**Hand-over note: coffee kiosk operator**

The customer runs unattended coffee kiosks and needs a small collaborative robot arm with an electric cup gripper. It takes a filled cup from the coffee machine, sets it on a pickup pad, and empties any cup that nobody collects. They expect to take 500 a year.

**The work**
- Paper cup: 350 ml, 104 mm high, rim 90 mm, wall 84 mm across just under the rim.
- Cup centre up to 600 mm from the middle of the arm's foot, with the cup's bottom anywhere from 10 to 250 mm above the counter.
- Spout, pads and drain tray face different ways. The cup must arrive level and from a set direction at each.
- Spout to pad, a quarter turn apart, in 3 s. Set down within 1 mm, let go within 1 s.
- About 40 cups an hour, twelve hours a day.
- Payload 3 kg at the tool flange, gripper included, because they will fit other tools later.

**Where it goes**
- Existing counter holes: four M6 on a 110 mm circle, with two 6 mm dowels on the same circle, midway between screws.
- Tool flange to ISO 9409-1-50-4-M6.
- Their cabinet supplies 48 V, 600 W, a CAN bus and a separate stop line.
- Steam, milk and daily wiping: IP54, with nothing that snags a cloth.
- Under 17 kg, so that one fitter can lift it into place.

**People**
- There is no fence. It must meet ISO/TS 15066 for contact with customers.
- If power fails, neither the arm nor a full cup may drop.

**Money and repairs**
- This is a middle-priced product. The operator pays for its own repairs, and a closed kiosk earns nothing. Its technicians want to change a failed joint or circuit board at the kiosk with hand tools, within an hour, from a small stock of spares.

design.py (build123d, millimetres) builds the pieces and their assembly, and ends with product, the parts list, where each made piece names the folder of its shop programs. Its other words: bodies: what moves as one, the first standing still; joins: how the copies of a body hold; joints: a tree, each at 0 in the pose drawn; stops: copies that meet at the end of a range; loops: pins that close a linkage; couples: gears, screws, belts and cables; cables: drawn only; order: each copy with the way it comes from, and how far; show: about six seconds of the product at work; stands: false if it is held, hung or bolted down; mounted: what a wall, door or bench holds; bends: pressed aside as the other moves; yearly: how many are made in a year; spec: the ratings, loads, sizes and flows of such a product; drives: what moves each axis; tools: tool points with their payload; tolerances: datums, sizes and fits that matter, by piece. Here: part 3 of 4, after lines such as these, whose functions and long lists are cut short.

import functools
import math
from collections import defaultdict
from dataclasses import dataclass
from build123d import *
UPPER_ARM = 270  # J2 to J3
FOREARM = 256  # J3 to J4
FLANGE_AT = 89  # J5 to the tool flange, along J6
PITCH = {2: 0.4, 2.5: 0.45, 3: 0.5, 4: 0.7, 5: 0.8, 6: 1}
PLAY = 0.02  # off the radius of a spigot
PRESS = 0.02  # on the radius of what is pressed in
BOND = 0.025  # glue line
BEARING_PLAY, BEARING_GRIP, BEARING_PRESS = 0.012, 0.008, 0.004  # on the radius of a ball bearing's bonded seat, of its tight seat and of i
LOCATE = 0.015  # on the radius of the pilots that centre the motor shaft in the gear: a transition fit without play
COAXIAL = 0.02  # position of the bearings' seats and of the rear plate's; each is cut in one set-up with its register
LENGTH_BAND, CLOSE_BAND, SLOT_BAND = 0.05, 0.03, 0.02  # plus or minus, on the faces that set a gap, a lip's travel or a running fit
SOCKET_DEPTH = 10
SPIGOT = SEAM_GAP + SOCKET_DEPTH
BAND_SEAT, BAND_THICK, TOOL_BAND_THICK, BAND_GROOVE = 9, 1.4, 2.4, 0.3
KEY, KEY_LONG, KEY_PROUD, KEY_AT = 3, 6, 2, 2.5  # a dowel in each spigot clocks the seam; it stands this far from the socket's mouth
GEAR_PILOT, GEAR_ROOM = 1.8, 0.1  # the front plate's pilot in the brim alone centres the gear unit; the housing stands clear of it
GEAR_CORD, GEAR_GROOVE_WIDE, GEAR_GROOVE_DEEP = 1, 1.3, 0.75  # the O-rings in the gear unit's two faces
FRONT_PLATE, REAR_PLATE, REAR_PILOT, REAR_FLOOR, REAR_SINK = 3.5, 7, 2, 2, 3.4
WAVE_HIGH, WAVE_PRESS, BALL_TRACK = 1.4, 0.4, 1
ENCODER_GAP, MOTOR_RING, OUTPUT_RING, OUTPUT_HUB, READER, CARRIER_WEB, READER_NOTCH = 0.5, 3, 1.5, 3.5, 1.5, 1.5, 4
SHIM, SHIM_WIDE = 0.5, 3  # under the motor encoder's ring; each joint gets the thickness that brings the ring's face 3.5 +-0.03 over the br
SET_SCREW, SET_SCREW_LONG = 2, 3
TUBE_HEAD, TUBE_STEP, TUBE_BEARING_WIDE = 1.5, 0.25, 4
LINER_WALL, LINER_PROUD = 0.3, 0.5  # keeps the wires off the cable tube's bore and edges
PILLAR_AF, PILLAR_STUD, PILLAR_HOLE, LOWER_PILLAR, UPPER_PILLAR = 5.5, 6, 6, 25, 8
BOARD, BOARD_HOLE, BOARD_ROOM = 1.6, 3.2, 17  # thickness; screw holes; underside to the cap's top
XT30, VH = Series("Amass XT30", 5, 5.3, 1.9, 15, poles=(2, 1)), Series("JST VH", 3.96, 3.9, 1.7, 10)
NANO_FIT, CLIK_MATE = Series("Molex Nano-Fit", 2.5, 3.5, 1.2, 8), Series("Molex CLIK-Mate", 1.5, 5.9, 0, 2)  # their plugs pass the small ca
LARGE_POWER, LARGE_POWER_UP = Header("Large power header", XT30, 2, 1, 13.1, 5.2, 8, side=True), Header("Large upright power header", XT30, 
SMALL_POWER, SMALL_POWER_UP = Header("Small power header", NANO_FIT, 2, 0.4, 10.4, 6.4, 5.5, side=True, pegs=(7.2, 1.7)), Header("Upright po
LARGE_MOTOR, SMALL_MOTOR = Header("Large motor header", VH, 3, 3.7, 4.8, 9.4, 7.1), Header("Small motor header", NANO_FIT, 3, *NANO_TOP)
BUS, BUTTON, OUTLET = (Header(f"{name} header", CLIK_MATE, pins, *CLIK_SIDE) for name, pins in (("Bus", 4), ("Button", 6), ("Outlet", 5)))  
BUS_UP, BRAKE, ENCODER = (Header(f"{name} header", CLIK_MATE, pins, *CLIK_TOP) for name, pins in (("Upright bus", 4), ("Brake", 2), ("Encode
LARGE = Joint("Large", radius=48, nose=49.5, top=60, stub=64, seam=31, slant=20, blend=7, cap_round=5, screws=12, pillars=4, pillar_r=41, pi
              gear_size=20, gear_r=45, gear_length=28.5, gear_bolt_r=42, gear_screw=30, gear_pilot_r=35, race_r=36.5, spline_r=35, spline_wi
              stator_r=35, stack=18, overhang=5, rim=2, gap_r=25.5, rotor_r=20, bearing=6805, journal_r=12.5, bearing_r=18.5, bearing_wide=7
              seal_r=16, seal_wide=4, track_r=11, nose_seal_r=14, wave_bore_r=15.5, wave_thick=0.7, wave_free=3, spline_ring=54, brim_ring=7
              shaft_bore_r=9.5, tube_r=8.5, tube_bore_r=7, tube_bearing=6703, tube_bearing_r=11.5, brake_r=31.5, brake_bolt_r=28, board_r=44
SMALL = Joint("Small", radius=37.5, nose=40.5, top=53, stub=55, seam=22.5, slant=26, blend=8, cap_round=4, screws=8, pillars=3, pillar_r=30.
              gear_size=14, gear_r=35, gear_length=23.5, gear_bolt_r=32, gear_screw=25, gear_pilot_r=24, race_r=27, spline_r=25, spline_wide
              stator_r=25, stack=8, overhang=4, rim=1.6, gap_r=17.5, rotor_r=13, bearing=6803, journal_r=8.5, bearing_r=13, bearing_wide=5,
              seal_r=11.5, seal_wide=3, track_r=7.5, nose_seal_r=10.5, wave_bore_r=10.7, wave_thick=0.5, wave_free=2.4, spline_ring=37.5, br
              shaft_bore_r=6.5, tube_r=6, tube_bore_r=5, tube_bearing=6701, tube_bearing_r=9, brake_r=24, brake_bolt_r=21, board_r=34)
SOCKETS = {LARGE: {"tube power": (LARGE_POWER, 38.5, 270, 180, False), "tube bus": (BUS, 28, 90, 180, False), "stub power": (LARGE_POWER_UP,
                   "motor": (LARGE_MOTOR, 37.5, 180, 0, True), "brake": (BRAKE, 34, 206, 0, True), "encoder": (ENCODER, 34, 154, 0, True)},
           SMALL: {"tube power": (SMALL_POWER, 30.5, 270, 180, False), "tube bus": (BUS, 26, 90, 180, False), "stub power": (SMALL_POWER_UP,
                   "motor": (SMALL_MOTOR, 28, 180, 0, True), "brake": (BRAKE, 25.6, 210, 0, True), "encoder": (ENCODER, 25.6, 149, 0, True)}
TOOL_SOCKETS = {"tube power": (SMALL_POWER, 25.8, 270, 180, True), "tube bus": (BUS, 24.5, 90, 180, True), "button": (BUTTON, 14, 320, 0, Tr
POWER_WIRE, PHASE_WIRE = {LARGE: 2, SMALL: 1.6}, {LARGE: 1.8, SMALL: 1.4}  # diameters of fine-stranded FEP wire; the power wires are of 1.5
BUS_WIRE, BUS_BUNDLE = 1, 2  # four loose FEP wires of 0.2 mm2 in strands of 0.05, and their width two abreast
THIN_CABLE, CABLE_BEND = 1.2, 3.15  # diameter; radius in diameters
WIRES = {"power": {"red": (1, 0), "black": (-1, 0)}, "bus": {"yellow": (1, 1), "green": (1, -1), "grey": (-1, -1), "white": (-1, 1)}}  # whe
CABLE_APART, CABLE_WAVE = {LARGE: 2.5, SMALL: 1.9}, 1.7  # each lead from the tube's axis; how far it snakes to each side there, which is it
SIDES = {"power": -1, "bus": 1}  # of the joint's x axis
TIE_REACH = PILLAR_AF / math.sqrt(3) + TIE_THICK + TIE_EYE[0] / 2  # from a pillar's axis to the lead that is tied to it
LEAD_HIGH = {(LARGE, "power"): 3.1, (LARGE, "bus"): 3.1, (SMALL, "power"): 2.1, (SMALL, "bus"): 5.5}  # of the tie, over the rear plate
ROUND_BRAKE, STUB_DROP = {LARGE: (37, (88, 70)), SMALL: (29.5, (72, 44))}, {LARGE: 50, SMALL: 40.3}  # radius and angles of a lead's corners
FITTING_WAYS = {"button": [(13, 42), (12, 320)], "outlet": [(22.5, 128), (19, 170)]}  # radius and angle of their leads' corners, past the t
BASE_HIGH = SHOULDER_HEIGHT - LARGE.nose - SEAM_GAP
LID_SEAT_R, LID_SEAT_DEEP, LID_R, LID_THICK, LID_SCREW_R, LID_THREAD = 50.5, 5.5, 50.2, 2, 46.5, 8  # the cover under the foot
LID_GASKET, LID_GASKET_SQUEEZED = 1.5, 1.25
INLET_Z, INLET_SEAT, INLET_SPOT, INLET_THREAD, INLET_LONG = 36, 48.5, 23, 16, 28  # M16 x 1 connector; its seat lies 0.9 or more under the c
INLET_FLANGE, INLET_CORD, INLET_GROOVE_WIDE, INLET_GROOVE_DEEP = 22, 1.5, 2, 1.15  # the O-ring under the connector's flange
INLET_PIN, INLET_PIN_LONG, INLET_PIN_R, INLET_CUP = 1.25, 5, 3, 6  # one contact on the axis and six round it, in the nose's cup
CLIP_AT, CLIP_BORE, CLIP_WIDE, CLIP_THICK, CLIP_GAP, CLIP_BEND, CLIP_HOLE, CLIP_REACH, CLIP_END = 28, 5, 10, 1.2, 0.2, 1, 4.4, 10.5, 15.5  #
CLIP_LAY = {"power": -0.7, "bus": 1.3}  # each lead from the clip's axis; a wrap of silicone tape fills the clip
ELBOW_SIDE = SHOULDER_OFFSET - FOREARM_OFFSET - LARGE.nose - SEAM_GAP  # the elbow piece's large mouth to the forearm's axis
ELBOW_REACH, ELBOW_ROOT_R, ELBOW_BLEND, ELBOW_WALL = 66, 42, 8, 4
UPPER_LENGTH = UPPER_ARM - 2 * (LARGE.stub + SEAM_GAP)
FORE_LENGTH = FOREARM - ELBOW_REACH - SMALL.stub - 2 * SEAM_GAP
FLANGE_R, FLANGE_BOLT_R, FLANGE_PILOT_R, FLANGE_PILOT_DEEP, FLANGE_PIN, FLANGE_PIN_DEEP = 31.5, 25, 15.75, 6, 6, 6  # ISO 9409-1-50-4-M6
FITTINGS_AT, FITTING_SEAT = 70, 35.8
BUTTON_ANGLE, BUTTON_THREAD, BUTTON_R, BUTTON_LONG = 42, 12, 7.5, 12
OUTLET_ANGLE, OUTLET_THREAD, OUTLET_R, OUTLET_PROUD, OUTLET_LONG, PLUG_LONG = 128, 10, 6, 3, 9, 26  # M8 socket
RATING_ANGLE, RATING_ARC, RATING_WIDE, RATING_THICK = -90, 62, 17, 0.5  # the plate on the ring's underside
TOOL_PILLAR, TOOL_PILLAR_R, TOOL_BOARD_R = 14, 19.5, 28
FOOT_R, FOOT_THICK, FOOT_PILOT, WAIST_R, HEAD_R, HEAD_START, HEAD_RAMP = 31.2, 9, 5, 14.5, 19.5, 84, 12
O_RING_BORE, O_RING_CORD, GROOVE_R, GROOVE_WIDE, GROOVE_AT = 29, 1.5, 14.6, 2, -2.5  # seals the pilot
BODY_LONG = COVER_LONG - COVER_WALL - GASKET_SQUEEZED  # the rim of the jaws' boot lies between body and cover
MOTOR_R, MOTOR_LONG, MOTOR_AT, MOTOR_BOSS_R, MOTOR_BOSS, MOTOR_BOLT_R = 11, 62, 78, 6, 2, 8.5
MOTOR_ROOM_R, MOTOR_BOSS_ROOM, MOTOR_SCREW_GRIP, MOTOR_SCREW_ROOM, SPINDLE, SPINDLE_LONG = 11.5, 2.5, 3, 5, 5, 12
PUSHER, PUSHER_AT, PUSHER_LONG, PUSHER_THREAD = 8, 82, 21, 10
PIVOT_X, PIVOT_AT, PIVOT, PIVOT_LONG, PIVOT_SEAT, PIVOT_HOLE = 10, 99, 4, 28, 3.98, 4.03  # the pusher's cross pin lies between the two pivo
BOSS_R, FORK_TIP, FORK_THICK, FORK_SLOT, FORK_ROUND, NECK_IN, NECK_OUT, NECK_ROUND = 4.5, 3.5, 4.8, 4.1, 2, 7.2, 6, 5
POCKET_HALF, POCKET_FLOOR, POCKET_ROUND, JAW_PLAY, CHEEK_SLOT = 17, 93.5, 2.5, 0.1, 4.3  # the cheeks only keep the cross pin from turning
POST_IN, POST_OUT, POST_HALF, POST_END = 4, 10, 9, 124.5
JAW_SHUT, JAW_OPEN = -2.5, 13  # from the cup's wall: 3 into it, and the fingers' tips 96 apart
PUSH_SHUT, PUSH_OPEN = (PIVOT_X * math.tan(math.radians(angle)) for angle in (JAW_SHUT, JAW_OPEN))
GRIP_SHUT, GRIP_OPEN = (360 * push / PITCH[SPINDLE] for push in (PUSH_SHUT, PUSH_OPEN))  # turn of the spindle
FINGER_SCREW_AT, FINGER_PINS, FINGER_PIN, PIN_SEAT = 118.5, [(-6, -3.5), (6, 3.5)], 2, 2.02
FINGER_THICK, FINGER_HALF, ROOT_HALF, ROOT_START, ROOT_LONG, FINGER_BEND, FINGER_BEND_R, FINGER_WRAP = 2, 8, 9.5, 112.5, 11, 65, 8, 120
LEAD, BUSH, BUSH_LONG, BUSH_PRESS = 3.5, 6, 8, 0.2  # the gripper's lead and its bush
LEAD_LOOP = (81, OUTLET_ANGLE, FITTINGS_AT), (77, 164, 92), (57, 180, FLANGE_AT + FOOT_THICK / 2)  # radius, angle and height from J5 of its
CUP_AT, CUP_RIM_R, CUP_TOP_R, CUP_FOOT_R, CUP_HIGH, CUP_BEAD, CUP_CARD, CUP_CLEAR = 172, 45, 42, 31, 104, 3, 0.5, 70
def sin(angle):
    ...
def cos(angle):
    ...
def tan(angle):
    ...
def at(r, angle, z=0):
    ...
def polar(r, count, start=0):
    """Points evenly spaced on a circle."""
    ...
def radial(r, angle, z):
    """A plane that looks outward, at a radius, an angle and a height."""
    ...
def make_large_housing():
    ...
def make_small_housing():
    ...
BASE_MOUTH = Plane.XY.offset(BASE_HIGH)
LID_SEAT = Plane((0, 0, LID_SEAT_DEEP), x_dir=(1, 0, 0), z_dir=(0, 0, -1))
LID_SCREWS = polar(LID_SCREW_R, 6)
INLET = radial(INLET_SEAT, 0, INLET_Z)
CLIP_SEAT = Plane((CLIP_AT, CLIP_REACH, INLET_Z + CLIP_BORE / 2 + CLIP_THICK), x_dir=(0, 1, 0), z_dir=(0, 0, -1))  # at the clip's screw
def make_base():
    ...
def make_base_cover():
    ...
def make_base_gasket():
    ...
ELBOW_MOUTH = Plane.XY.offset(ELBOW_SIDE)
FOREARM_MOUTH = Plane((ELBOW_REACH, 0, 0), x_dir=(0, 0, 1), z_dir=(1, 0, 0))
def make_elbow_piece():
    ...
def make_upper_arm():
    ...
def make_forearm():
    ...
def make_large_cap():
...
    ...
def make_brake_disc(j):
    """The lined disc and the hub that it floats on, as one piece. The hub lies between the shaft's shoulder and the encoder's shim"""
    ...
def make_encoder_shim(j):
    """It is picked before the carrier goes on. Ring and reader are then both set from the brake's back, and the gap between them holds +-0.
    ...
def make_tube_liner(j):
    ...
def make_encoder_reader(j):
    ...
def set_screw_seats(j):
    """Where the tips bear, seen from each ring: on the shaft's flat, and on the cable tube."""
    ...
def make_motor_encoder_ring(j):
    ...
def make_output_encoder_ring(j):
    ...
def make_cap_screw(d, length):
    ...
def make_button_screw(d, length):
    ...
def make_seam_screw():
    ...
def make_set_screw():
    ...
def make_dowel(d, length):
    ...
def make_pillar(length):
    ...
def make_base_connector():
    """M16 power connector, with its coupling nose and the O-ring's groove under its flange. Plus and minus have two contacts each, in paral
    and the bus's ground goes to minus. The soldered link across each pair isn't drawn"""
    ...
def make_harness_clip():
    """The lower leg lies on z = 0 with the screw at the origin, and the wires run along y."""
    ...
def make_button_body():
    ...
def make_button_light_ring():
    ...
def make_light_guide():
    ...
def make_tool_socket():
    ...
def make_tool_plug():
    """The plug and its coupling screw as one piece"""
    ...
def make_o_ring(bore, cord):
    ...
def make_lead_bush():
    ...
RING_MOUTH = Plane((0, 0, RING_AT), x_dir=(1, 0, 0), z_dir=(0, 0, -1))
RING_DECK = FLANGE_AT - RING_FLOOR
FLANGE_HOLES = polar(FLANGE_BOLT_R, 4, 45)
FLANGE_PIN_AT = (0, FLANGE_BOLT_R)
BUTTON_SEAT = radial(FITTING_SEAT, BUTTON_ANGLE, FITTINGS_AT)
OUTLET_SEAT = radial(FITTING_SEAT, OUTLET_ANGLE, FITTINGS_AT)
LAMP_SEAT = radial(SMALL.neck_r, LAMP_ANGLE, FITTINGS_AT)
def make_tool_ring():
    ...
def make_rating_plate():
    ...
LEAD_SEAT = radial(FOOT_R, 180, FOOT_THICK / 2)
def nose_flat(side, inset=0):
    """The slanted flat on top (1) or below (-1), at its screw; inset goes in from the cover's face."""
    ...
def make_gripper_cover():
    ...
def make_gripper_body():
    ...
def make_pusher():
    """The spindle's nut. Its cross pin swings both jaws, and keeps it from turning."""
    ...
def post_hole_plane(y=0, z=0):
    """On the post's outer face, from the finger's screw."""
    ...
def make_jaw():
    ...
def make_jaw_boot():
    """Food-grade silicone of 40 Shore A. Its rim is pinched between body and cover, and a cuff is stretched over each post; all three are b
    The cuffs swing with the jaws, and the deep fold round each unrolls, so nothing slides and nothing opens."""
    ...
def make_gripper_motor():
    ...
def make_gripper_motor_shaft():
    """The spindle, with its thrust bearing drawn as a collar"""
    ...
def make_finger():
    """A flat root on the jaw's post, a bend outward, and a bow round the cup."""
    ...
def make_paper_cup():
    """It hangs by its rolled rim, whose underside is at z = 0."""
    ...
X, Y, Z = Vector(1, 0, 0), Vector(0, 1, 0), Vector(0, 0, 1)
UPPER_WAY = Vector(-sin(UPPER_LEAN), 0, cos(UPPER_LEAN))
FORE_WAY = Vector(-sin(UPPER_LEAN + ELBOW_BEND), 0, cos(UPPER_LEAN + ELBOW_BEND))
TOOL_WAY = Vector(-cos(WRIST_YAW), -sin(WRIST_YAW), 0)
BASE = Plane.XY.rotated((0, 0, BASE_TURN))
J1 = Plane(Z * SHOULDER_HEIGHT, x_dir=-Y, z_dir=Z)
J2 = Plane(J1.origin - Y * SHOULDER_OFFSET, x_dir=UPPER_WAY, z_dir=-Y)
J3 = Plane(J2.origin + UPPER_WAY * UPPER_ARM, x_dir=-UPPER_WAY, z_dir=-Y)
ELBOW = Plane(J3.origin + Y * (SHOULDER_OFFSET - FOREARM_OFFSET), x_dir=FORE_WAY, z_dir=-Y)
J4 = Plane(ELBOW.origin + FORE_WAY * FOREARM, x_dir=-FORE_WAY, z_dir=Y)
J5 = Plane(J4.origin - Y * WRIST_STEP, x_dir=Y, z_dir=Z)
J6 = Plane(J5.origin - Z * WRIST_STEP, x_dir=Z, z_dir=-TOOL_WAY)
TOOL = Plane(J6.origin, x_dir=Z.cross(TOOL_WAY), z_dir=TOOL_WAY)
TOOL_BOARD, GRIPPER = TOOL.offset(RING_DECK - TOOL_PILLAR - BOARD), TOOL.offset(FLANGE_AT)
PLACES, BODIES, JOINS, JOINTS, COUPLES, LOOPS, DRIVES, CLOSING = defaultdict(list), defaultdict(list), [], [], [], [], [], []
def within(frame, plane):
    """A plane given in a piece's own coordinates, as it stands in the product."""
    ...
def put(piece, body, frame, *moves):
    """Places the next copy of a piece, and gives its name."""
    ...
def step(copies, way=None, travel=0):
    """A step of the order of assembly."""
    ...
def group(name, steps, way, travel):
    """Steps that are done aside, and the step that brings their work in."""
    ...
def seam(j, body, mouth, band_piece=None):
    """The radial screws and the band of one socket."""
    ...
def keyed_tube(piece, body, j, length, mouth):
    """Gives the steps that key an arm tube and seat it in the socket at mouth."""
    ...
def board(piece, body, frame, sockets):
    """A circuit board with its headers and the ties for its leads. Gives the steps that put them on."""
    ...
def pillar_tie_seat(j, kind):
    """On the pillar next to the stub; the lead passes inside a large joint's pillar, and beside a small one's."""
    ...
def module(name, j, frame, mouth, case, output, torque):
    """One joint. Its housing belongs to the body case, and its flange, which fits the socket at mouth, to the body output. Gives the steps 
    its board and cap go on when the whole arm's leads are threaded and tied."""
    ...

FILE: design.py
def gripper():
    """Gives the steps that build the gripper and fit it."""
    up, down, across, half_turn = GRIPPER.z_dir, -GRIPPER.z_dir, GRIPPER.y_dir, Rot(0, 0, 180)
    body, motor = put("Gripper body", "tool", GRIPPER), put("Gripper motor", "tool", GRIPPER, Pos(0, 0, MOTOR_AT))
    spindle, pusher = put("Gripper motor shaft", "spindle", GRIPPER, Pos(0, 0, MOTOR_AT)), put("Pusher", "pusher", GRIPPER, Pos(0, 0, PUSHER_AT))
    bush, pin = put("Lead bush", "tool", GRIPPER, LEAD_SEAT), put("Flange pin", "tool", GRIPPER, Pos(*FLANGE_PIN_AT, -FLANGE_PIN_DEEP))
    cross_pin, *pivots = (put(piece, on_body, GRIPPER, Pos(x, PIVOT_LONG / 2, PIVOT_AT), Rot(90, 0, 0)) for piece, on_body, x in (("Cross pin", "pusher", 0), ("Jaw pivot", "tool", PIVOT_X), ("Jaw pivot", "tool", -PIVOT_X)))
    boot = put("Jaw boot", "tool", GRIPPER)
    JOINS.extend([[bush, body, "press"], [pin, "Tool ring-1", "press"]])  # the pin, m6 in H7, is a light drive fit, shut in between two blind holes
    JOINS.append([motor, body, "glue"])  # flange sealant; the screws carry the motor
    JOINS.extend([[cross_pin, pusher, "press"], *([pivot, body, "press"] for pivot in pivots), [boot, body, "glue"]])
    middle, lead = list(GRIPPER.offset(PIVOT_AT).origin), PITCH[SPINDLE] / 360
    JOINTS.append({"name": "grip", "type": "hinge", "on": "tool", "moves": "spindle", "at": list(GRIPPER.offset(MOTOR_AT).origin), "axis": list(down), "range": [GRIP_SHUT, GRIP_OPEN]})
    JOINTS.append({"name": "pusher", "type": "slide", "on": "tool", "moves": "pusher", "at": middle, "axis": list(up), "range": [PUSH_SHUT, PUSH_OPEN]})
    COUPLES.append({"follows": "pusher", "drive": "grip", "ratio": lead, "between": [pusher, spindle]})
    # The greased spindle locks itself, so the cup stays held without power. Each finger presses with 13 N at the rated torque and 25 N at peak.
    # The jaws' forks and bores run on hardened pins, in food-grade grease that the boot keeps in.
    DRIVES.append({"joint": "grip", "by": [motor, spindle], "rated": 0.1, "peak": 0.2, "speed": 2400})
    jaws, fingers = [], []
    for name, frame in (("front jaw", GRIPPER), ("rear jaw", Plane(GRIPPER.location * half_turn))):
        out = frame.x_dir
        jaws.append(step(jaw := put("Jaw", name, frame), up, 20))
        own_pins = [put("Finger pin", name, frame, post_hole_plane(*at).offset(POST_IN - POST_OUT)) for at in FINGER_PINS]
        JOINS.extend([one, jaw, "glue"] for one in own_pins)
        fingers += [step(own_pins, out, 12), step(put("Finger", name, frame), out, 10), step(put("Finger screw, thread lock", name, frame, post_hole_plane().offset(FINGER_THICK)), out, 12)]
        JOINTS.append({"name": name, "type": "hinge", "on": "tool", "moves": name, "at": list(frame.from_local_coords((PIVOT_X, 0, PIVOT_AT))), "axis": list(frame.y_dir), "range": [JAW_SHUT, JAW_OPEN]})
        LOOPS.append({"between": [name, "pusher"], "type": "slot", "at": middle, "axis": list(across), "along": list(out)})
    inside = [step(body), step([motor, spindle], down, BODY_LONG), step([put("Motor screw, thread lock", "tool", GRIPPER, Pos(x, y, MOTOR_AT + MOTOR_SCREW_GRIP)) for x, y in polar(MOTOR_BOLT_R, 2)], up, 35),
              step(put("O-ring", "tool", GRIPPER, Pos(0, 0, GROOVE_AT)), down, 6), step(bush, -GRIPPER.x_dir, 12), step(pusher, up, 30), *jaws, step([cross_pin, *pivots], across, 35), step(boot, up, 20)]
    return [step(pin, up, 10), *group("gripper", inside, up, 10), step([put("Tool screw", "tool", GRIPPER, Pos(x, y, FOOT_THICK)) for x, y in FLANGE_HOLES], up, POST_END + 10),
            step(put("Gripper cover", "tool", GRIPPER), up, POST_END + 5),
            *[step(put("Cover screw", "tool", GRIPPER, nose_flat(side)), within(GRIPPER, nose_flat(side)).z_dir, 12) for side in (-1, 1)], *fingers]


def tool_ring():
    """Gives the steps that build the tool ring."""
    ring, inward, flip = put("Tool ring", "tool", TOOL), -TOOL.z_dir, Rot(180, 0, 0)
    JOINS.append([guide := put("Light guide", "tool", TOOL, LAMP_SEAT), ring, "press"])
    JOINS.append([plate := put("Rating plate", "tool", TOOL, Location((0, 0, FITTINGS_AT), RATING_ANGLE)), ring, "glue"])
    return [step(ring), step(plate, within(TOOL, radial(0, RATING_ANGLE + RATING_ARC / 2, 0)).z_dir, 10),
            step([put(f"Free-drive button {piece}", "tool", TOOL, BUTTON_SEAT) for piece in ("body", "light ring")], within(TOOL, BUTTON_SEAT).z_dir, 15),
            step(put("Tool socket", "tool", TOOL, OUTLET_SEAT), within(TOOL, OUTLET_SEAT).z_dir, 12), step(guide, within(TOOL, LAMP_SEAT).z_dir, 10),
            step([put("Tool pillar", "tool", TOOL, Pos(x, y, RING_DECK), flip) for x, y in TOOL_PILLARS], inward, 45),
            *group("tool board", board("Tool board", "tool", TOOL_BOARD, TOOL_SOCKETS), inward, 30),
            step([put("Board screw, thread lock", "tool", TOOL_BOARD, Pos(x, y), flip) for x, y in TOOL_PILLARS], inward, 25)]


def arm():
    """Gives the order of assembly, from the base out."""
    near = SPIGOT + 4
    base, shoulder, upper_low, upper_high = within(BASE, BASE_MOUTH), within(J1, LARGE.mouth), within(J2, LARGE.mouth), within(J3, LARGE.mouth)
    elbow, fore_root, fore_end = within(ELBOW, ELBOW_MOUTH), within(ELBOW, FOREARM_MOUTH), within(J4, SMALL.mouth)
    wrist_1, wrist_2, tool = within(J5, SMALL.mouth), within(J6, SMALL.mouth), within(TOOL, RING_MOUTH)
    inlet = [step(put("Base connector", "base", BASE, INLET)), step(put("Connector O-ring", "base", BASE, INLET.offset(INLET_GROOVE_DEEP / 2)), -BASE.x_dir, 10)]
    order = [step(put("Base", "base", BASE)), *group("inlet", inlet, BASE.x_dir, 25), step(put("Harness clip", "base", BASE, CLIP_SEAT), -Z, 45),
             step(put("Clip screw, thread lock", "base", BASE, CLIP_SEAT.offset(2 * CLIP_THICK + CLIP_GAP)), -Z, 50)]
    lid = within(BASE, LID_SEAT).offset(LID_GASKET_SQUEEZED)
    order += [step(put("Base gasket", "base", lid.offset(-(LID_GASKET + LID_GASKET_SQUEEZED) / 2)), -Z, 10), step(put("Base cover", "base", lid), -Z, 10),
              step([put("Base cover screw, thread lock", "base", lid, Pos(x, y, LID_THICK)) for x, y in LID_SCREWS], -Z, 15)]
    order += group("J1", module("base turn", LARGE, J1, base, "shoulder", "base", (40, 80)), Z, near) + seam(LARGE, "base", base)
    order += group("J2", module("shoulder", LARGE, J2, shoulder, "upper arm", "shoulder", (52, 100)), -Y, near) + seam(LARGE, "shoulder", shoulder)
    order += keyed_tube("Upper arm", "upper arm", LARGE, UPPER_LENGTH, upper_low) + seam(LARGE, "upper arm", upper_low)
    order += group("J3", module("elbow", LARGE, J3, elbow, "upper arm", "forearm", (40, 80)), UPPER_WAY, near) + seam(LARGE, "upper arm", upper_high)
    order += [step(put("Elbow piece", "forearm", ELBOW), Y, near), *seam(LARGE, "forearm", elbow)]
    order += keyed_tube("Forearm", "forearm", SMALL, FORE_LENGTH, fore_root) + seam(SMALL, "forearm", fore_root)
    order += group("J4", module("wrist pitch", SMALL, J4, wrist_1, "forearm", "wrist 1", (10, 28)), FORE_WAY, near) + seam(SMALL, "forearm", fore_end)
    order += group("J5", module("wrist yaw", SMALL, J5, wrist_2, "wrist 1", "wrist 2", (10, 28)), -Y, near) + seam(SMALL, "wrist 1", wrist_1)
    order += group("J6", module("tool roll", SMALL, J6, tool, "wrist 2", "tool", (10, 28)), -Z, near) + seam(SMALL, "wrist 2", wrist_2)
    order += group("tool ring", tool_ring(), TOOL_WAY, near) + seam(SMALL, "tool", tool, "Tool band") + CLOSING + gripper()
    order.append(step(put("Tool plug", "tool", TOOL, OUTLET_SEAT.offset(OUTLET_PROUD)), within(TOOL, OUTLET_SEAT).z_dir, 10))
    rim, lift = GRIPPER.offset(CUP_AT).origin + Z * FINGER_HALF, CUP_HIGH + 2 * FINGER_HALF
    order.append(step(put("Paper cup", "cup", Plane(rim)), Z, lift))
    # The cup hangs on the fingers by its rim, and leaves them between their open tips.
    JOINTS.append({"name": "cup", "type": "slide", "on": "tool", "moves": "cup", "at": list(rim), "axis": list(TOOL_WAY), "range": [0, CUP_CLEAR], "comes_out": True, "after": {"grip": GRIP_OPEN}})
    return order


ORDER = arm()


def copies(piece, shape):
    return [place * shape for place in PLACES[piece]]


# ================================================================ cables
MODULES = [(LARGE, J1, "shoulder", "base"), (LARGE, J2, "upper arm", "shoulder"), (LARGE, J3, "upper arm", "forearm"),
           (SMALL, J4, "forearm", "wrist 1"), (SMALL, J5, "wrist 1", "wrist 2"), (SMALL, J6, "wrist 2", "tool")]


def cable(d, finish, corners, radius=0):
    """A cable through corners (body, point), each rounded to the radius, or else to the cable's least."""
    ways = [(b - a).normalized() for (_, a), (_, b) in zip(corners, corners[1:])]
    through, radius = [(*corners[0], ways[0])], radius or CABLE_BEND * d
    for (body, point), before, after in zip(corners[1:], ways, ways[1:]):
        half = before.get_angle(after) / 2
        middle = (body, point + (after - before) * radius * tan(half / 2) / 2 / cos(half), (before + after).normalized())
        through += [middle] if half < 4 else [(body, point - before * radius * tan(half), before), middle, (body, point + after * radius * tan(half), after)]
    through.append((*corners[-1], ways[-1]))
    return {"d": d, "finish": finish, "through": [[body, list(point), list(way)] for body, point, way in through]}

def on(body, frame, *points):
    return [(body, frame.from_local_coords(point)) for point in points]


def plug_end(socket_place, board_z):
    """Where the cable leaves a socket's plug."""
    header, *place = socket_place
    return header_seat(*place).from_local_coords(header.outlet.origin) + Z * board_z


def plus_way(socket_place, frame):
    """From the middle of a socket's plug toward its plus pin."""
    header, *place = socket_place
    return within(frame, header_seat(*place)).x_dir * header.plus


def from_top(socket_place, board_z, apart, down_to):
    """From a socket that faces a board's middle, and from there along the joint's axis."""
    end = plug_end(socket_place, board_z)
    return end, at(apart, socket_place[2], end.Z), at(apart, socket_place[2], down_to)


def down_tube(k, kind, far):
    """From the top of joint k's board through its cable tube, in which the lead snakes, toward the point far. Gives the corners, and the side on which the plus wire lies at the plug."""
    j, frame, case, output = MODULES[k]
    place, far = SOCKETS[j][f"tube {kind}"], frame.to_local_coords(far)
    twist, high, low = (round(math.degrees(math.atan2(far.Y, far.X))) - place[2] + 180) % 360 - 180, j.carrier_z, far.Z
    corners = on(case, frame, *from_top(place, j.board_z, CABLE_APART[j], high))
    for n in range(1, 5):
        angle, aside = place[2] + twist * n / 5, SIDES[kind] * CABLE_WAVE * (-1) ** n
        corners += on(case if n < 3 else output, frame, at(CABLE_APART[j], angle, high + (low - high) * n / 5) + at(aside, angle + 90))
    return corners, plus_way(place, frame)


def out_of_stub(k, kind):
    """From under joint k's board, round the brake, past the pillar that it is tied to, and out along the stub's axis. Gives the same."""
    j, frame, case, _ = MODULES[k]
    place, side, z = SOCKETS[j][f"stub {kind}"], SIDES[kind], j.deck_z + LEAD_HIGH[j, kind]
    plug, (r, angles), y = plug_end(place, j.board_z), ROUND_BRAKE[j], side * CABLE_APART[j]
    reach = side * CABLE_BEND * (POWER_WIRE[j] if kind == "power" else BUS_BUNDLE)
    past_tie = [(pillar_tie_seat(j, kind) * Pos(TIE_REACH, along)).position for along in ((-reach, reach) if j is LARGE else (reach,))]
    low = min(z, plug.Z - abs(reach) - 0.1)
    corners = [plug, (plug.X, plug.Y, low), *(at(r, side * angle, low) for angle in angles), *past_tie, (STUB_DROP[j], side * TIE_REACH, z), (STUB_DROP[j], y, -0.8), (j.stub + 2, y, 0)]
    corners = on(case, frame, *corners)
    across = (corners[2][1] - corners[1][1]).cross(frame.z_dir).normalized()
    return corners, across * math.copysign(1, across.dot(plus_way(place, frame)))


def carried_along(corners, across):
    """The way across a pair of wires at each of its corners, starting from the first."""
    ways, found = [(b - a).normalized() for (_, a), (_, b) in zip(corners, corners[1:])], [across]
    for before, after in zip(ways, ways[1:]):
        found.append(across - before * across.dot(before + after) / before.dot(before + after))
        across = found[-1] - after * found[-1].dot(after)
    return [*found, across]


def loose_wires(kind, d, near_end, far_end):
    """The single wires of one lead, side by side. Over the near end's last four corners they wind from their lay at one plug to their lay at the other."""
    (near, near_across), (far, far_across) = near_end, far_end
    corners, radius = near + far[::-1], CABLE_BEND * BUS_BUNDLE - d if kind == "bus" else CABLE_BEND * d
    across, over = (carried_along(corners, way) for way in (near_across, (near[1][1] - near[0][1]).normalized().cross(near_across)))
    wind = math.degrees(math.atan2(far_across.dot(over[-1]), far_across.dot(across[-1])))
    turns = [wind * min(max((n - len(near)) / 5 + 1, 0), 1) for n in range(len(corners))]
    wires = []
    for colour, place in WIRES[kind].items():
        lays = [Vector(place).rotate(Axis.Z, turn) * d / 2 for turn in turns]
        wires.append(cable(d, f"{colour} rubber", [(body, point + u * lay.X + v * lay.Y) for (body, point), u, v, lay in zip(corners, across, over, lays)], radius))
    return wires


def harness(kind):
    """The seven lengths of the two power wires, or of the four bus wires: the CAN pair, ground and the stop line. None has a jacket, so each takes a joint's turn by itself,
    over 70 of its diameters or more. The pair's twist isn't drawn"""
    y, lay = SIDES[kind] * CABLE_APART[LARGE], CLIP_LAY[kind]
    inlet = on("base", BASE, (INLET_SEAT - 6, lay, INLET_Z), (CLIP_AT, lay, INLET_Z), (0, lay, INLET_Z), (0, y, BASE_HIGH)), Z
    upper_arm = on("upper arm", J2, *((LARGE.stub + (UPPER_ARM - 2 * LARGE.stub) * n / 5, y * cos(180 * n / 5), 2 * y * sin(180 * n / 5)) for n in range(1, 5)))
    fore_root = on("forearm", ELBOW, (FOREARM / 2, 0, 2 * y), (ELBOW_REACH, -y, 0), (0, -y, 0), (0, -y, ELBOW_SIDE))
    tool = on("tool", TOOL_BOARD, *from_top(TOOL_SOCKETS[f"tube {kind}"], 0, CABLE_APART[SMALL], -SPIGOT - 3)), plus_way(TOOL_SOCKETS[f"tube {kind}"], TOOL)
    stubs = [out_of_stub(k, kind) for k in range(len(MODULES))]
    far_ends = [inlet, stubs[0], (stubs[3][0] + fore_root, stubs[3][1]), stubs[4], stubs[5], tool]
    runs = [(LARGE if k < 2 else SMALL, down_tube(k, kind, far[0][-1][1]), far) for k, far in enumerate(far_ends)]
    runs.append((LARGE, (stubs[1][0] + upper_arm, stubs[1][1]), stubs[2]))
    return [wire for j, near, far in runs for wire in loose_wires(kind, POWER_WIRE[j] if kind == "power" else BUS_WIRE, near, far)]


def joint_leads(j, frame, case, _):
    """The motor's three phases, the brake's two wires and the leads of both encoder readers, to the sockets under the board."""
    motor, brake, encoder = (plug_end(SOCKETS[j][name], j.board_z) for name in ("motor", "brake", "encoder"))
    coil_r, coil_z, brake_z, brake_angle = j.stator_r - 2 * j.rim, j.stack_z + j.stack + j.overhang, j.deck_z + 8, SOCKETS[j]["brake"][2]
    ring_r, loop_z = math.hypot(encoder.X, encoder.Y), encoder.Z - 5
    phases = [(colour, side * (PHASE_WIRE[j] + 0.3)) for colour, side in (("yellow", -1), ("orange", 0), ("brown", 1))]
    leads = [cable(PHASE_WIRE[j], f"{colour} rubber", on(case, frame, (-coil_r, y, coil_z), (-coil_r, y, coil_z + 4.5), (motor.X, y, j.deck_z + 2.5), motor + Y * y)) for colour, y in phases]
    for side, angle, z in zip((1, -1), reader_lead_angles(j), (j.reader_z, j.web_z)):
        pin, aside = encoder + at(side * THIN_CABLE / 2, SOCKETS[j]["encoder"][2] + 90), at(side * CLIK_MATE.pitch / 2, brake_angle + 90)
        leads.append(cable(THIN_CABLE, "blue rubber", on(case, frame, at(j.brake_r, brake_angle, brake_z) + aside, Vector(brake.X, brake.Y, brake_z) + aside, brake + aside)))
        leads.append(cable(THIN_CABLE, "grey rubber", on(case, frame, at(j.carrier_bore_r - 0.5, angle, z + READER / 2), at(ring_r, angle, z + READER / 2), at(ring_r, angle, loop_z), (pin.X, pin.Y, loop_z), pin)))
    return leads


def tool_leads():
    """Button and outlet round the tool board's edge to its open side, and the gripper's lead, which loops outside from the plug to the bush."""
    board_z, lead_z, tip, leads = RING_DECK - TOOL_PILLAR - BOARD, FLANGE_AT + FOOT_THICK / 2, FITTING_SEAT + OUTLET_PROUD + PLUG_LONG, []
    for name, deep, angle, sides in (("button", BUTTON_LONG, BUTTON_ANGLE, (-1, 1)), ("outlet", OUTLET_LONG, OUTLET_ANGLE, (0,))):
        plug, edge = plug_end(TOOL_SOCKETS[name], board_z), (TOOL_BOARD_R + 1, TOOL_SOCKETS[name][2])
        corners = on("tool", TOOL, *(at(*corner, FITTINGS_AT) for corner in ((FITTING_SEAT - deep, angle), *FITTING_WAYS[name], edge)), at(*edge, plug.Z), plug)
        across = carried_along(corners, TOOL.from_local_coords(at(1, angle + 90)) - TOOL.origin)
        leads += [cable(THIN_CABLE, "grey rubber", [(body, point + way * side) for (body, point), way in zip(corners, across)]) for side in sides]
    loop = [at(tip, OUTLET_ANGLE, FITTINGS_AT), *(at(*corner) for corner in LEAD_LOOP), (0, 0, lead_z), (0, 0, FLANGE_AT + MOTOR_AT - MOTOR_LONG)]
    return [*leads, cable(LEAD, "black rubber", on("tool", TOOL, *loop))]


CABLES = [*harness("power"), *harness("bus"), *(lead for joint in MODULES for lead in joint_leads(*joint)), *tool_leads()]

if __name__ == "__main__":
    assembly = Compound(children=[
        *copies("Base", make_base()),  # Base
        *copies("Base connector", make_base_connector()),  # Base connector
        *copies("Connector O-ring", make_o_ring(INLET_THREAD, INLET_CORD)),  # Connector O-ring
        *copies("Harness clip", make_harness_clip()),  # Harness clip
        *copies("Clip screw, thread lock", make_button_screw(4, 10)),  # Clip screw, thread lock
        *copies("Base cover", make_base_cover()),  # Base cover
        *copies("Base gasket", make_base_gasket()),  # Base gasket
        *copies("Base cover screw, thread lock", make_button_screw(3, 10)),  # Base cover screw, thread lock
        *copies("Upper arm", make_upper_arm()),  # Upper arm
        *copies("Elbow piece", make_elbow_piece()),  # Elbow piece
        *copies("Forearm", make_forearm()),  # Forearm
        *copies("Large housing", make_large_housing()),  # Large housing
        *copies("Large cap", make_large_cap()),  # Large cap
        *copies("Large cap gasket", make_large_cap_gasket()),  # Large cap gasket
        *copies("Large band", make_large_band()),  # Large band
        *copies("Large output flange", make_large_output_flange()),  # Large output flange
        *copies("Large front plate", make_large_front_plate()),  # Large front plate
        *copies("Large rear plate", make_large_rear_plate()),  # Large rear plate
        *copies("Large motor shaft", make_large_motor_shaft()),  # Large motor shaft
        *copies("Large cable tube", make_large_cable_tube()),  # Large cable tube
        *copies("Large tube liner", make_tube_liner(LARGE)),  # Large tube liner
        *copies("Large encoder carrier", make_large_encoder_carrier()),  # Large encoder carrier
        *copies("Large drive board", make_large_drive_board()),  # Large drive board
        *copies("Large circular spline", make_circular_spline(LARGE)),  # Large circular spline
        *copies("Large flexspline", make_flexspline(LARGE)),  # Large flexspline
        *copies("Large wave generator", make_wave_generator(LARGE)),  # Large wave generator
        *copies("Large output bearing inner ring", make_output_bearing_inner_ring(LARGE)),  # Large output bearing inner ring
        *copies("Large output bearing outer ring", make_output_bearing_outer_ring(LARGE)),  # Large output bearing outer ring
        *copies("Large spline O-ring", make_o_ring(LARGE.spline_ring, GEAR_CORD)),  # Large spline O-ring
        *copies("Large brim O-ring", make_o_ring(LARGE.brim_ring, GEAR_CORD)),  # Large brim O-ring
        *copies("Large stator stack", make_stator_stack(LARGE)),  # Large stator stack
        *copies("Large stator windings", make_stator_windings(LARGE)),  # Large stator windings
        *copies("Large magnet rotor", make_magnet_rotor(LARGE)),  # Large magnet rotor
        *copies("Large bearing inner ring", make_bearing_inner_ring(*LARGE.shaft_bearing_size)),  # Large bearing inner ring
        *copies("Large bearing outer ring", make_bearing_outer_ring(*LARGE.shaft_bearing_size)),  # Large bearing outer ring
        *copies("Large tube bearing inner ring", make_bearing_inner_ring(*LARGE.tube_bearing_size)),  # Large tube bearing inner ring
        *copies("Large tube bearing outer ring", make_bearing_outer_ring(*LARGE.tube_bearing_size)),  # Large tube bearing outer ring
        *copies("Large wave washer", make_wave_washer(LARGE)),  # Large wave washer
        *copies("Large shaft seal", make_shaft_seal(LARGE.journal_r, LARGE.seal_r, LARGE.seal_wide)),  # Large shaft seal
        *copies("Large nose seal", make_shaft_seal(LARGE.track_r, LARGE.nose_seal_r, LARGE.seal_wide)),  # Large nose seal
        *copies("Large brake body", make_brake_body(LARGE)),  # Large brake body
        *copies("Large brake disc", make_brake_disc(LARGE)),  # Large brake disc
        *copies("Large encoder reader", make_encoder_reader(LARGE)),  # Large encoder reader
        *copies("Large encoder shim", make_encoder_shim(LARGE)),  # Large encoder shim
        *copies("Large motor encoder ring", make_motor_encoder_ring(LARGE)),  # Large motor encoder ring
        *copies("Large output encoder ring", make_output_encoder_ring(LARGE)),  # Large output encoder ring
        *copies("Large gear screw", make_cap_screw(3, LARGE.gear_screw)),  # Large gear screw
        *copies("Small housing", make_small_housing()),  # Small housing
        *copies("Small cap", make_small_cap()),  # Small cap
        *copies("Small cap gasket", make_small_cap_gasket()),  # Small cap gasket
        *copies("Small band", make_small_band()),  # Small band
        *copies("Small output flange", make_small_output_flange()),  # Small output flange
        *copies("Small front plate", make_small_front_plate()),  # Small front plate
        *copies("Small rear plate", make_small_rear_plate()),  # Small rear plate
        *copies("Small motor shaft", make_small_motor_shaft()),  # Small motor shaft
        *copies("Small cable tube", make_small_cable_tube()),  # Small cable tube
        *copies("Small tube liner", make_tube_liner(SMALL)),  # Small tube liner
        *copies("Small encoder carrier", make_small_encoder_carrier()),  # Small encoder carrier
        *copies("Small drive board", make_small_drive_board()),  # Small drive board
        *copies("Small circular spline", make_circular_spline(SMALL)),  # Small circular spline
        *copies("Small flexspline", make_flexspline(SMALL)),  # Small flexspline
        *copies("Small wave generator", make_wave_generator(SMALL)),  # Small wave generator
        *copies("Small output bearing inner ring", make_output_bearing_inner_ring(SMALL)),  # Small output bearing inner ring
        *copies("Small output bearing outer ring", make_output_bearing_outer_ring(SMALL)),  # Small output bearing outer ring
        *copies("Small spline O-ring", make_o_ring(SMALL.spline_ring, GEAR_CORD)),  # Small spline O-ring
        *copies("Small brim O-ring", make_o_ring(SMALL.brim_ring, GEAR_CORD)),  # Small brim O-ring
        *copies("Small stator stack", make_stator_stack(SMALL)),  # Small stator stack
        *copies("Small stator windings", make_stator_windings(SMALL)),  # Small stator windings
        *copies("Small magnet rotor", make_magnet_rotor(SMALL)),  # Small magnet rotor
        *copies("Small bearing inner ring", make_bearing_inner_ring(*SMALL.shaft_bearing_size)),  # Small bearing inner ring
        *copies("Small bearing outer ring", make_bearing_outer_ring(*SMALL.shaft_bearing_size)),  # Small bearing outer ring
        *copies("Small tube bearing inner ring", make_bearing_inner_ring(*SMALL.tube_bearing_size)),  # Small tube bearing inner ring
        *copies("Small tube bearing outer ring", make_bearing_outer_ring(*SMALL.tube_bearing_size)),  # Small tube bearing outer ring
        *copies("Small wave washer", make_wave_washer(SMALL)),  # Small wave washer
        *copies("Small shaft seal", make_shaft_seal(SMALL.journal_r, SMALL.seal_r, SMALL.seal_wide)),  # Small shaft seal
        *copies("Small nose seal", make_shaft_seal(SMALL.track_r, SMALL.nose_seal_r, SMALL.seal_wide)),  # Small nose seal
        *copies("Small brake body", make_brake_body(SMALL)),  # Small brake body
        *copies("Small brake disc", make_brake_disc(SMALL)),  # Small brake disc
        *copies("Small encoder reader", make_encoder_reader(SMALL)),  # Small encoder reader
        *copies("Small encoder shim", make_encoder_shim(SMALL)),  # Small encoder shim
        *copies("Small motor encoder ring", make_motor_encoder_ring(SMALL)),  # Small motor encoder ring
        *copies("Small output encoder ring", make_output_encoder_ring(SMALL)),  # Small output encoder ring
        *copies("Small gear screw", make_cap_screw(3, SMALL.gear_screw)),  # Small gear screw
        *copies("Seam screw, thread lock", make_seam_screw()),  # Seam screw, thread lock
        *copies("Seam key", make_dowel(KEY, KEY_LONG)),  # Seam key
        *copies("Flange screw, thread lock", make_cap_screw(3, 16)),  # Flange screw, thread lock
        *copies("Plate screw, thread lock", make_cap_screw(3, 10)),  # Plate screw, thread lock
        *copies("Brake screw, thread lock", make_cap_screw(3, 25)),  # Brake screw, thread lock
        *copies("Encoder set screw, thread lock", make_set_screw()),  # Encoder set screw, thread lock
        *copies("Cap screw", make_cap_screw(3, 6)),  # Cap screw
        *copies("Lower pillar", make_pillar(LOWER_PILLAR)),  # Lower pillar
        *copies("Upper pillar", make_pillar(UPPER_PILLAR)),  # Upper pillar
        *copies("Board cable tie", make_board_tie()),  # Board cable tie
        *copies("Pillar cable tie", make_pillar_tie()),  # Pillar cable tie
        *copies("Large power header", make_header(LARGE_POWER)),  # Large power header
        *copies("Large upright power header", make_header(LARGE_POWER_UP)),  # Large upright power header
        *copies("Large motor header", make_header(LARGE_MOTOR)),  # Large motor header
        *copies("Small power header", make_header(SMALL_POWER)),  # Small power header
        *copies("Upright power header", make_header(SMALL_POWER_UP)),  # Upright power header
        *copies("Small motor header", make_header(SMALL_MOTOR)),  # Small motor header
        *copies("Bus header", make_header(BUS)),  # Bus header
        *copies("Upright bus header", make_header(BUS_UP)),  # Upright bus header
        *copies("Brake header", make_header(BRAKE)),  # Brake header
        *copies("Button header", make_header(BUTTON)),  # Button header
        *copies("Outlet header", make_header(OUTLET)),  # Outlet header
        *copies("Encoder header", make_header(ENCODER)),  # Encoder header
        *copies("Tool ring", make_tool_ring()),  # Tool ring
        *copies("Rating plate", make_rating_plate()),  # Rating plate
        *copies("Tool band", make_tool_band()),  # Tool band
        *copies("Tool board", make_tool_board()),  # Tool board
        *copies("Tool pillar", make_pillar(TOOL_PILLAR)),  # Tool pillar
        *copies("Board screw, thread lock", make_button_screw(3, 6)),  # Board screw, thread lock
        *copies("Free-drive button body", make_button_body()),  # Free-drive button body
        *copies("Free-drive button light ring", make_button_light_ring()),  # Free-drive button light ring
        *copies("Light guide", make_light_guide()),  # Light guide
        *copies("Tool socket", make_tool_socket()),  # Tool socket
        *copies("Tool plug", make_tool_plug()),  # Tool plug
        *copies("Flange pin", make_dowel(FLANGE_PIN, 12)),  # Flange pin
        *copies("Tool screw", make_cap_screw(6, 16)),  # Tool screw
        *copies("Gripper body", make_gripper_body()),  # Gripper body
        *copies("Gripper cover", make_gripper_cover()),  # Gripper cover
        *copies("Cover screw", make_button_screw(3, 6)),  # Cover screw
        *copies("O-ring", make_o_ring(O_RING_BORE, O_RING_CORD)),  # O-ring
        *copies("Lead bush", make_lead_bush()),  # Lead bush
        *copies("Gripper motor", make_gripper_motor()),  # Gripper motor
        *copies("Gripper motor shaft", make_gripper_motor_shaft()),  # Gripper motor shaft
        *copies("Motor screw, thread lock", make_cap_screw(2.5, 6)),  # Motor screw, thread lock
        *copies("Pusher", make_pusher()),  # Pusher
        *copies("Cross pin", make_dowel(PIVOT, PIVOT_LONG)),  # Cross pin
        *copies("Jaw", make_jaw()),  # Jaw
        *copies("Jaw pivot", make_dowel(PIVOT, PIVOT_LONG)),  # Jaw pivot
        *copies("Jaw boot", make_jaw_boot()),  # Jaw boot
        *copies("Finger", make_finger()),  # Finger
        *copies("Finger pin", make_dowel(FINGER_PIN, 8)),  # Finger pin
        *copies("Finger screw, thread lock", make_button_screw(4, 8)),  # Finger screw, thread lock
        *copies("Paper cup", make_paper_cup()),  # Paper cup
    ])

GLOSS_PAINT, GLOSS_PLASTIC = "#101014 gloss paint", "#101014 gloss plastic"
# The gears are of the high-torque series: size 20 bears 64 N m as a mean and 107 at peak, size 14 bears 14 and 36.
JOINT_UNITS = {
    LARGE: {"gear": "strain wave reducer, hat unit size 20, 100 to 1, 52 N m, with crossed roller output bearing, pilot bore 70 H7", "motor": "frameless torque motor 70 x 18, bore 40, 1.25 N m, 48 V",
            "brake": "spring-applied brake 1 N m, 48 V 7 W, bore 24, 63 h8 x 12", "preload": 200,
            "grams": {"circular spline": 105, "flexspline": 75, "wave generator": 75, "inner": 235, "outer": 255, "stack": 161, "windings": 110, "rotor": 112, "brake": 165, "disc": 22, "reader": 5, "ring": 12, "tube bearing": 4,
                      "shim": 1, "liner": 1.3}},
    SMALL: {"gear": "strain wave reducer, hat unit size 14, 100 to 1, 10 N m, with crossed roller output bearing, pilot bore 48 H7", "motor": "frameless torque motor 50 x 8, bore 26, 0.25 N m, 48 V",
            "brake": "spring-applied brake 0.3 N m, 48 V 5 W, bore 16, 48 h8 x 12", "preload": 100,
            "grams": {"circular spline": 42, "flexspline": 45, "wave generator": 30, "inner": 105, "outer": 160, "stack": 40, "windings": 43, "rotor": 32, "brake": 91, "disc": 11, "reader": 3, "ring": 6, "tube bearing": 3,
                      "shim": 0.7, "liner": 0.8}}}


def made(name, material, finish, **more):
    return {name: {"folder": name.lower().replace(" ", "_"), "material": material, "finish": finish, **more}}


def bought(name, what, material, finish, grams, **more):
    return {name: {"bought": what, "material": material, "finish": finish, "grams": grams, **more}}


def thread(male, d, pitch, start, end, at=(0, 0)):
    return {"male": male, "d": d, "pitch": pitch, "from": [*at, start], "to": [*at, end]}


def pillar(name, length):
    return bought(name, f"male-female hexagon standoff M3 x {length} + 6, 5.5 across flats, brass", "brass", "brass", round(0.22 * length, 1),
                  threads=[thread(True, 3, PITCH[3], 0, -PILLAR_STUD), thread(False, 3, PITCH[3], length, length - PILLAR_HOLE)])


def header_piece(h):
    return bought(h.name, f"{h.series.name} header, {h.pins} pins, {'side' if h.side else 'top'} entry, with its keyed plug, 100 V, {h.series.amps} A a pin", "PA6 with plated brass pins",
                  "yellow plastic" if h.series is XT30 else "white plastic", round(h.wide * (h.back + h.front) * h.high / 900, 1))


def shaft_seal(name, shaft_r, seat_r, wide):
    return bought(name, f"rotary shaft seal {2 * shaft_r:g} x {2 * seat_r:g} x {wide}, nbr", "rubber NBR", "black rubber", 2)


def encoder_ring_piece(j, name, seat):
    hole = {"male": False, "d": SET_SCREW, "pitch": PITCH[SET_SCREW], "from": list(seat.offset(SET_SCREW_LONG).origin), "to": list(seat.origin)}
    return bought(name, f"magnetic ring {2 * j.encoder_r:g} of an off-axis absolute encoder, with set screw hub, bore {2 * (j.nose_r if 'motor' in name else j.tube_r):g}", "steel with magnetic rubber", "blackened steel",
                  JOINT_UNITS[j]["grams"]["ring"], threads=[hole])


def joint_pieces(j):
    n, unit, grams = j.name, JOINT_UNITS[j], JOINT_UNITS[j]["grams"]
    tapped = [thread(False, 3, PITCH[3], j.spline_wide, j.spline_wide + 7, at) for at in polar(j.spline_bolt_r, j.screws)]
    tube_bearing = f"thin ball bearing {j.tube_bearing}-2Z, {2 * j.tube_r:g} x {2 * j.tube_bearing_r:g} x {TUBE_BEARING_WIDE}"
    return {**made(f"{n} housing", "aluminium A356", GLOSS_PAINT), **made(f"{n} cap", "PC-ABS", GLOSS_PLASTIC), **made(f"{n} cap gasket", "foam", "black foam"),
            **made(f"{n} band", "rubber EPDM", "black rubber"), **made(f"{n} output flange", "aluminium 7075-T6", "aluminium"), **made(f"{n} front plate", "aluminium 6061-T6", "aluminium"),
            **made(f"{n} rear plate", "aluminium 6061-T6", "aluminium"), **made(f"{n} motor shaft", "alloy steel 42CrMo4", "bright steel"),
            **made(f"{n} cable tube", "aluminium 6061-T6", "aluminium"), **made(f"{n} encoder carrier", "aluminium 6061-T6", "aluminium"), **made(f"{n} drive board", "FR4", "green"),
            **bought(f"{n} circular spline", unit["gear"], "ductile iron", "grey steel", grams["circular spline"]),
            **bought(f"{n} flexspline", unit["gear"], "alloy steel", "bright steel", grams["flexspline"]),
            **bought(f"{n} wave generator", unit["gear"], "alloy steel", "bright steel", grams["wave generator"]),
            **bought(f"{n} output bearing inner ring", unit["gear"], "bearing steel", "bright steel", grams["inner"], threads=tapped),
            **bought(f"{n} output bearing outer ring", unit["gear"], "bearing steel", "grey steel", grams["outer"]),
            **bought(f"{n} stator stack", unit["motor"], "laminated silicon steel", "steel", grams["stack"]),
            **bought(f"{n} stator windings", unit["motor"], "copper, potted", "copper", grams["windings"]),
            **bought(f"{n} magnet rotor", unit["motor"], "steel ring with neodymium magnets", "nickel", grams["rotor"]),
            f"{n} bearing inner ring": {"bought": f"BEARING {j.bearing}"}, f"{n} bearing outer ring": {"bought": f"BEARING {j.bearing}"},
            **bought(f"{n} tube bearing inner ring", tube_bearing, "bearing steel", "bright steel", 0.4 * grams["tube bearing"]),
            **bought(f"{n} tube bearing outer ring", tube_bearing, "bearing steel", "bright steel", 0.6 * grams["tube bearing"]),
            **bought(f"{n} wave washer", f"wave spring washer for bearing {j.bearing}, {2 * j.bearing_r - 0.4:g} x {2 * j.wave_bore_r:g} x {j.wave_thick}, free height {j.wave_free}, {unit['preload']} N at {WAVE_HIGH}",
                     "spring steel", "bright steel", round(j.wave_thick * j.bearing_r / 8, 1), flexible=True),
            **shaft_seal(f"{n} shaft seal", j.journal_r, j.seal_r, j.seal_wide), **shaft_seal(f"{n} nose seal", j.track_r, j.nose_seal_r, j.seal_wide),
            f"{n} spline O-ring": {"bought": f"ORING {j.spline_ring}x{GEAR_CORD}"}, f"{n} brim O-ring": {"bought": f"ORING {j.brim_ring}x{GEAR_CORD}"},
            **bought(f"{n} brake body", unit["brake"], "mild steel S235", "zinc steel", grams["brake"]),
            **bought(f"{n} brake disc", unit["brake"], "steel hub with linings", "black linings", grams["disc"]),
            **bought(f"{n} encoder reader", f"reader {2 * j.carrier_bore_r - 1:g} of an off-axis absolute encoder, 19 bit, with non-volatile turn counter, SPI, 3.3 V", "glass-epoxy board", "blue plastic", grams["reader"]),
            **bought(f"{n} encoder shim", f"shim ring {2 * j.nose_r:g} x {2 * (j.nose_r + SHIM_WIDE):g} x {SHIM}, steel, picked from 0.1 to 1 in steps of 0.05", "steel strip, cold rolled", "steel", grams["shim"]),
            **bought(f"{n} tube liner", f"thin-wall nylon sleeving {2 * j.tube_bore_r:g} x {LINER_WALL}, cut to length", "PA12", "white plastic", grams["liner"]),
            **encoder_ring_piece(j, f"{n} motor encoder ring", set_screw_seats(j)[0]), **encoder_ring_piece(j, f"{n} output encoder ring", set_screw_seats(j)[1]),
            f"{n} gear screw": {"bought": f"ISO4762 M3x{j.gear_screw}"}}


def drawing(face, *fits, faces=()):
    """The face that a piece seats on, its fits as (point on the skin, size) or with their position too, and its toleranced faces as (point, plus or minus); the first fit is its register."""
    features = [*({"at": list(point), **dict(zip(("size", "position"), bands)), "ra": 0.8} for point, *bands in fits), *({"at": list(point), "place": band_} for point, band_ in faces)]
    return {"general": "ISO 2768-mK", "datums": [list(face), list(fits[0][0])], "features": features}


def held(band_, *places):
    """Faces square to a piece's axis, each at (r, z), that are held to this band."""
    return [(at(r, 10, z), band_) for r, z in places]


def socket_fit(j, mouth):
    return mouth.from_local_coords((-j.socket_r, 0, -SOCKET_DEPTH / 2)), "H7"


def socket_faces(j, mouth):
    """The floor, which the spigot seats on, and the mouth and the shoulder, which place the band."""
    return [(mouth.from_local_coords((-r, 0, z)), CLOSE_BAND) for r, z in ((j.socket_r - 1, -SOCKET_DEPTH), (j.band_r - 1, 0), (j.band_r + 0.3, -BAND_SEAT))]


def socket_drawing(j, mouth, *fits, faces=()):
    (floor, _), *others = socket_faces(j, mouth)
    return drawing(floor, socket_fit(j, mouth), *fits, faces=[*others, *faces])

def joint_drawings(j, arm_tube, length):
    """The toleranced faces set the encoders' gaps, the wave washer's height and the travel of the band's lip."""
    brake_seat, nose_seal, (tail_start, tail_end, _) = j.brake_r + PLAY, j.nose_seal_z - j.flange_z, shaft_flats(j)[1]
    reader_r = (j.carrier_boss_r + j.carrier_bore_r) / 2
    return {f"{j.name} housing": drawing((j.stator_r + 2, 0, j.seat_z), ((j.gear_r, 0, j.seat_z - FRONT_PLATE / 2), "H6"), ((j.stator_r + BOND, 0, j.stack_z), "H7"), ((j.coil_room_r, 0, j.shelf_z - 1), "H6", COAXIAL),
                                         socket_fit(j, j.mouth), faces=[*held(LENGTH_BAND, (j.radius - 1, -j.nose), (j.coil_room_r + 2, j.shelf_z)), *socket_faces(j, j.mouth)]),
            f"{j.name} output flange": drawing((j.spigot_r - 1, 0, 0), ((-j.spigot_r, 0, FLANGE_THICK), "h6"), ((j.spline_r, 0, FLANGE_THICK + 1), "H7"), ((j.tube_seat_r, 0, 2), "H6"),
                                               ((j.nose_seal_r, 0, nose_seal + 1), "H8"), faces=held(LENGTH_BAND, (j.spline_r - 0.5, FLANGE_THICK))),
            f"{j.name} front plate": drawing((j.stator_r + 2, 0, 0), ((j.gear_pilot_r + LOCATE, 0, -FRONT_PLATE - GEAR_PILOT / 2), "js6"), ((j.gear_r + LOCATE, 0, -FRONT_PLATE / 2), "js6"),
                                             ((j.front_seat_r, 0, -j.bearing_wide / 2), "JS6", COAXIAL), ((j.seal_r, 0, -j.bearing_wide - 2), "H8"),
                                             faces=held(CLOSE_BAND, (j.gear_pilot_r + 2, -FRONT_PLATE), (j.bearing_r - 0.5, -j.bearing_wide))),
            f"{j.name} rear plate": drawing((j.plate_r - 1, 0, 0), ((j.coil_room_r + LOCATE, 0, -REAR_PILOT / 2), "js6"), ((j.bearing_r, 0, 0), "H6", COAXIAL), ((brake_seat, 0, REAR_PLATE + 0.3), "H7"),
                                            faces=held(LENGTH_BAND, (j.bearing_r, REAR_PLATE), (j.bearing_r - 1, REAR_PLATE - REAR_FLOOR))),
            f"{j.name} motor shaft": drawing((j.shoulder_r - 0.5, 0, j.seat_z), *(((-j.journal_r - BEARING_PRESS, 0, z), "js5") for z in (j.seat_z - 1, j.rear_bearing_z + 1)), ((-j.nose_r - PRESS, 0, j.spline_z + 1), "js6"),
                                             ((-j.track_r, 0, j.spline_z - 1), "h8"), ((BOND - j.rotor_r, 0, j.stack_z), "h7"), ((PLAY - j.nose_r, 0, j.carrier_z), "h7"),
                                             faces=held(LENGTH_BAND, (j.shoulder_r - 0.5, j.rear_bearing_z), (j.nose_r + 0.1, tail_start), (j.shaft_bore_r + 0.5, tail_end))),
            f"{j.name} cable tube": drawing((j.tube_r + 0.8, 0, 0), ((j.tube_seat_r + PRESS, 0, 1), "js6"), ((j.tube_r + BEARING_PRESS, 0, j.tube_bearing_z + 2 - j.flange_z), "js6")),
            f"{j.name} encoder carrier": drawing((j.brake_r - 0.5, 0, 0), ((brake_seat, 0, -0.3), "H7"), ((j.tube_bearing_r + BEARING_PLAY, 0, j.tube_bearing_z + 2 - j.carrier_z), "JS7"),
                                                 faces=held(CLOSE_BAND, (reader_r, j.reader_z + READER - j.carrier_z), (reader_r, j.web_z - j.carrier_z), (j.tube_bearing_r - 0.3, j.tube_bearing_z - j.carrier_z))),
            arm_tube: drawing((j.spigot_r - 1, 0, length / 2 + SPIGOT), *(((0, j.spigot_r, way * (length / 2 + SPIGOT / 2)), "h6") for way in (1, -1)),
                              faces=held(LENGTH_BAND, (j.band_r, length / 2), (j.band_r, -length / 2), (j.spigot_r - 1, -length / 2 - SPIGOT)))}


def tool_drawings():
    """The tool flange's rim, pilot and pin's hole have the fits of ISO 9409-1. The jaws keep 0.09 to 0.31 of play in their pocket, and the cross pin 0.05 to 0.14 in their forks."""
    pin_x, pin_y = FLANGE_PIN_AT
    return {"Tool ring": socket_drawing(SMALL, RING_MOUTH, ((FLANGE_PILOT_R, 0, FLANGE_AT - 3), "H7"), ((FLANGE_R, 0, FLANGE_AT - 3), "h8"), ((pin_x + FLANGE_PIN / 2, pin_y, FLANGE_AT - 3), "H7")),
            "Gripper body": drawing((FOOT_R - 2, 0, 0), ((FLANGE_PILOT_R - PLAY, 0, -0.7), "h6"), ((0, PUSHER / 2, PUSHER_AT + 5), "H7"),
                                    *(((side * (PIVOT_X + PIVOT_SEAT / 2), POST_HALF + 2, PIVOT_AT), "H7") for side in (-1, 1)),
                                    faces=[((PIVOT_X / 2, side * (POST_HALF + JAW_PLAY), PIVOT_AT), CLOSE_BAND) for side in (-1, 1)]),
            "Jaw": drawing((PIVOT_X + BOSS_R - 1, POST_HALF, PIVOT_AT), ((PIVOT_X + PIVOT_HOLE / 2, 0, PIVOT_AT), "H7"),
                           faces=[((PIVOT_X + BOSS_R - 1, -POST_HALF, PIVOT_AT), LENGTH_BAND), *(((-FORK_TIP / 2, POST_HALF - FORK_THICK / 2, PIVOT_AT + side * FORK_SLOT / 2), SLOT_BAND) for side in (-1, 1))]),
            "Pusher": drawing((PUSHER / 2 - 1, 0, 0), ((PUSHER / 2 - PLAY, 0, PUSHER_THREAD), "h7"), ((PIVOT_SEAT / 2, 0, PIVOT_AT - PUSHER_AT), "H7"))}


PUSH_BUTTON = "panel push button 12 mm, momentary, flush, 2 A, lit 24 V"
GEAR_MOTOR = "brushless planetary gear motor 22 mm with M5 lead screw, 450 N thrust bearing, encoder and controller, 24 V 0.3 A, 400 rpm, 0.1 N m"
HARD_PIN = f"hardened dowel pin {PIVOT} m6 x {PIVOT_LONG}, martensitic stainless steel C1, ISO 8734"
REST = {name: 0 for name in ("base turn", "shoulder", "elbow", "wrist pitch", "wrist yaw", "tool roll", "grip")}
ON_PAD = 70, 30, -2, 35


def level(turn, shoulder, elbow, yaw, roll=0, grip=0):
    """A pose that keeps J5 plumb, so that the cup stays level."""
    return dict(zip(REST, (turn, shoulder, elbow, shoulder + elbow, yaw, roll, grip)))


product = {
    "name": "Six-axis collaborative robot arm with cup gripper, for a coffee barista station",
    "yearly": 500,
    "pieces": {
        **made("Base", "aluminium A356", GLOSS_PAINT), **made("Elbow piece", "aluminium A356", GLOSS_PAINT),
        **made("Base cover", "aluminium 5052-H32", "anodised aluminium"), **made("Base gasket", "rubber EPDM", "black rubber"),
        **made("Upper arm", "aluminium 6061-T6", GLOSS_PAINT), **made("Forearm", "aluminium 6061-T6", GLOSS_PAINT),
        **joint_pieces(LARGE), **joint_pieces(SMALL),
        **made("Tool ring", "aluminium 6061-T6", "anodised aluminium"), **made("Tool board", "FR4", "green"),
        **made("Tool band", "rubber EPDM", "#d0d0d4 rubber"), **made("Rating plate", "aluminium 5052-H32", "anodised aluminium"),
        **made("Gripper body", "aluminium 6061-T6", "dark grey anodised aluminium"), **made("Gripper cover", "PC-ABS", GLOSS_PLASTIC),
        **made("Pusher", "phosphor bronze", "bronze"), **made("Jaw", "stainless steel 303", "stainless steel"), **made("Jaw boot", "silicone", "black rubber"),
        **made("Finger", "stainless spring steel 301", "stainless steel"),
        **bought("Base connector", f"circular power connector M16, panel, IP67, 7 pins of {INLET_PIN} mm, 60 V, 16 A a pin", "brass, black nickel plated", "black nickel", 28, threads=[thread(True, INLET_THREAD, 1, 0, -8)]),
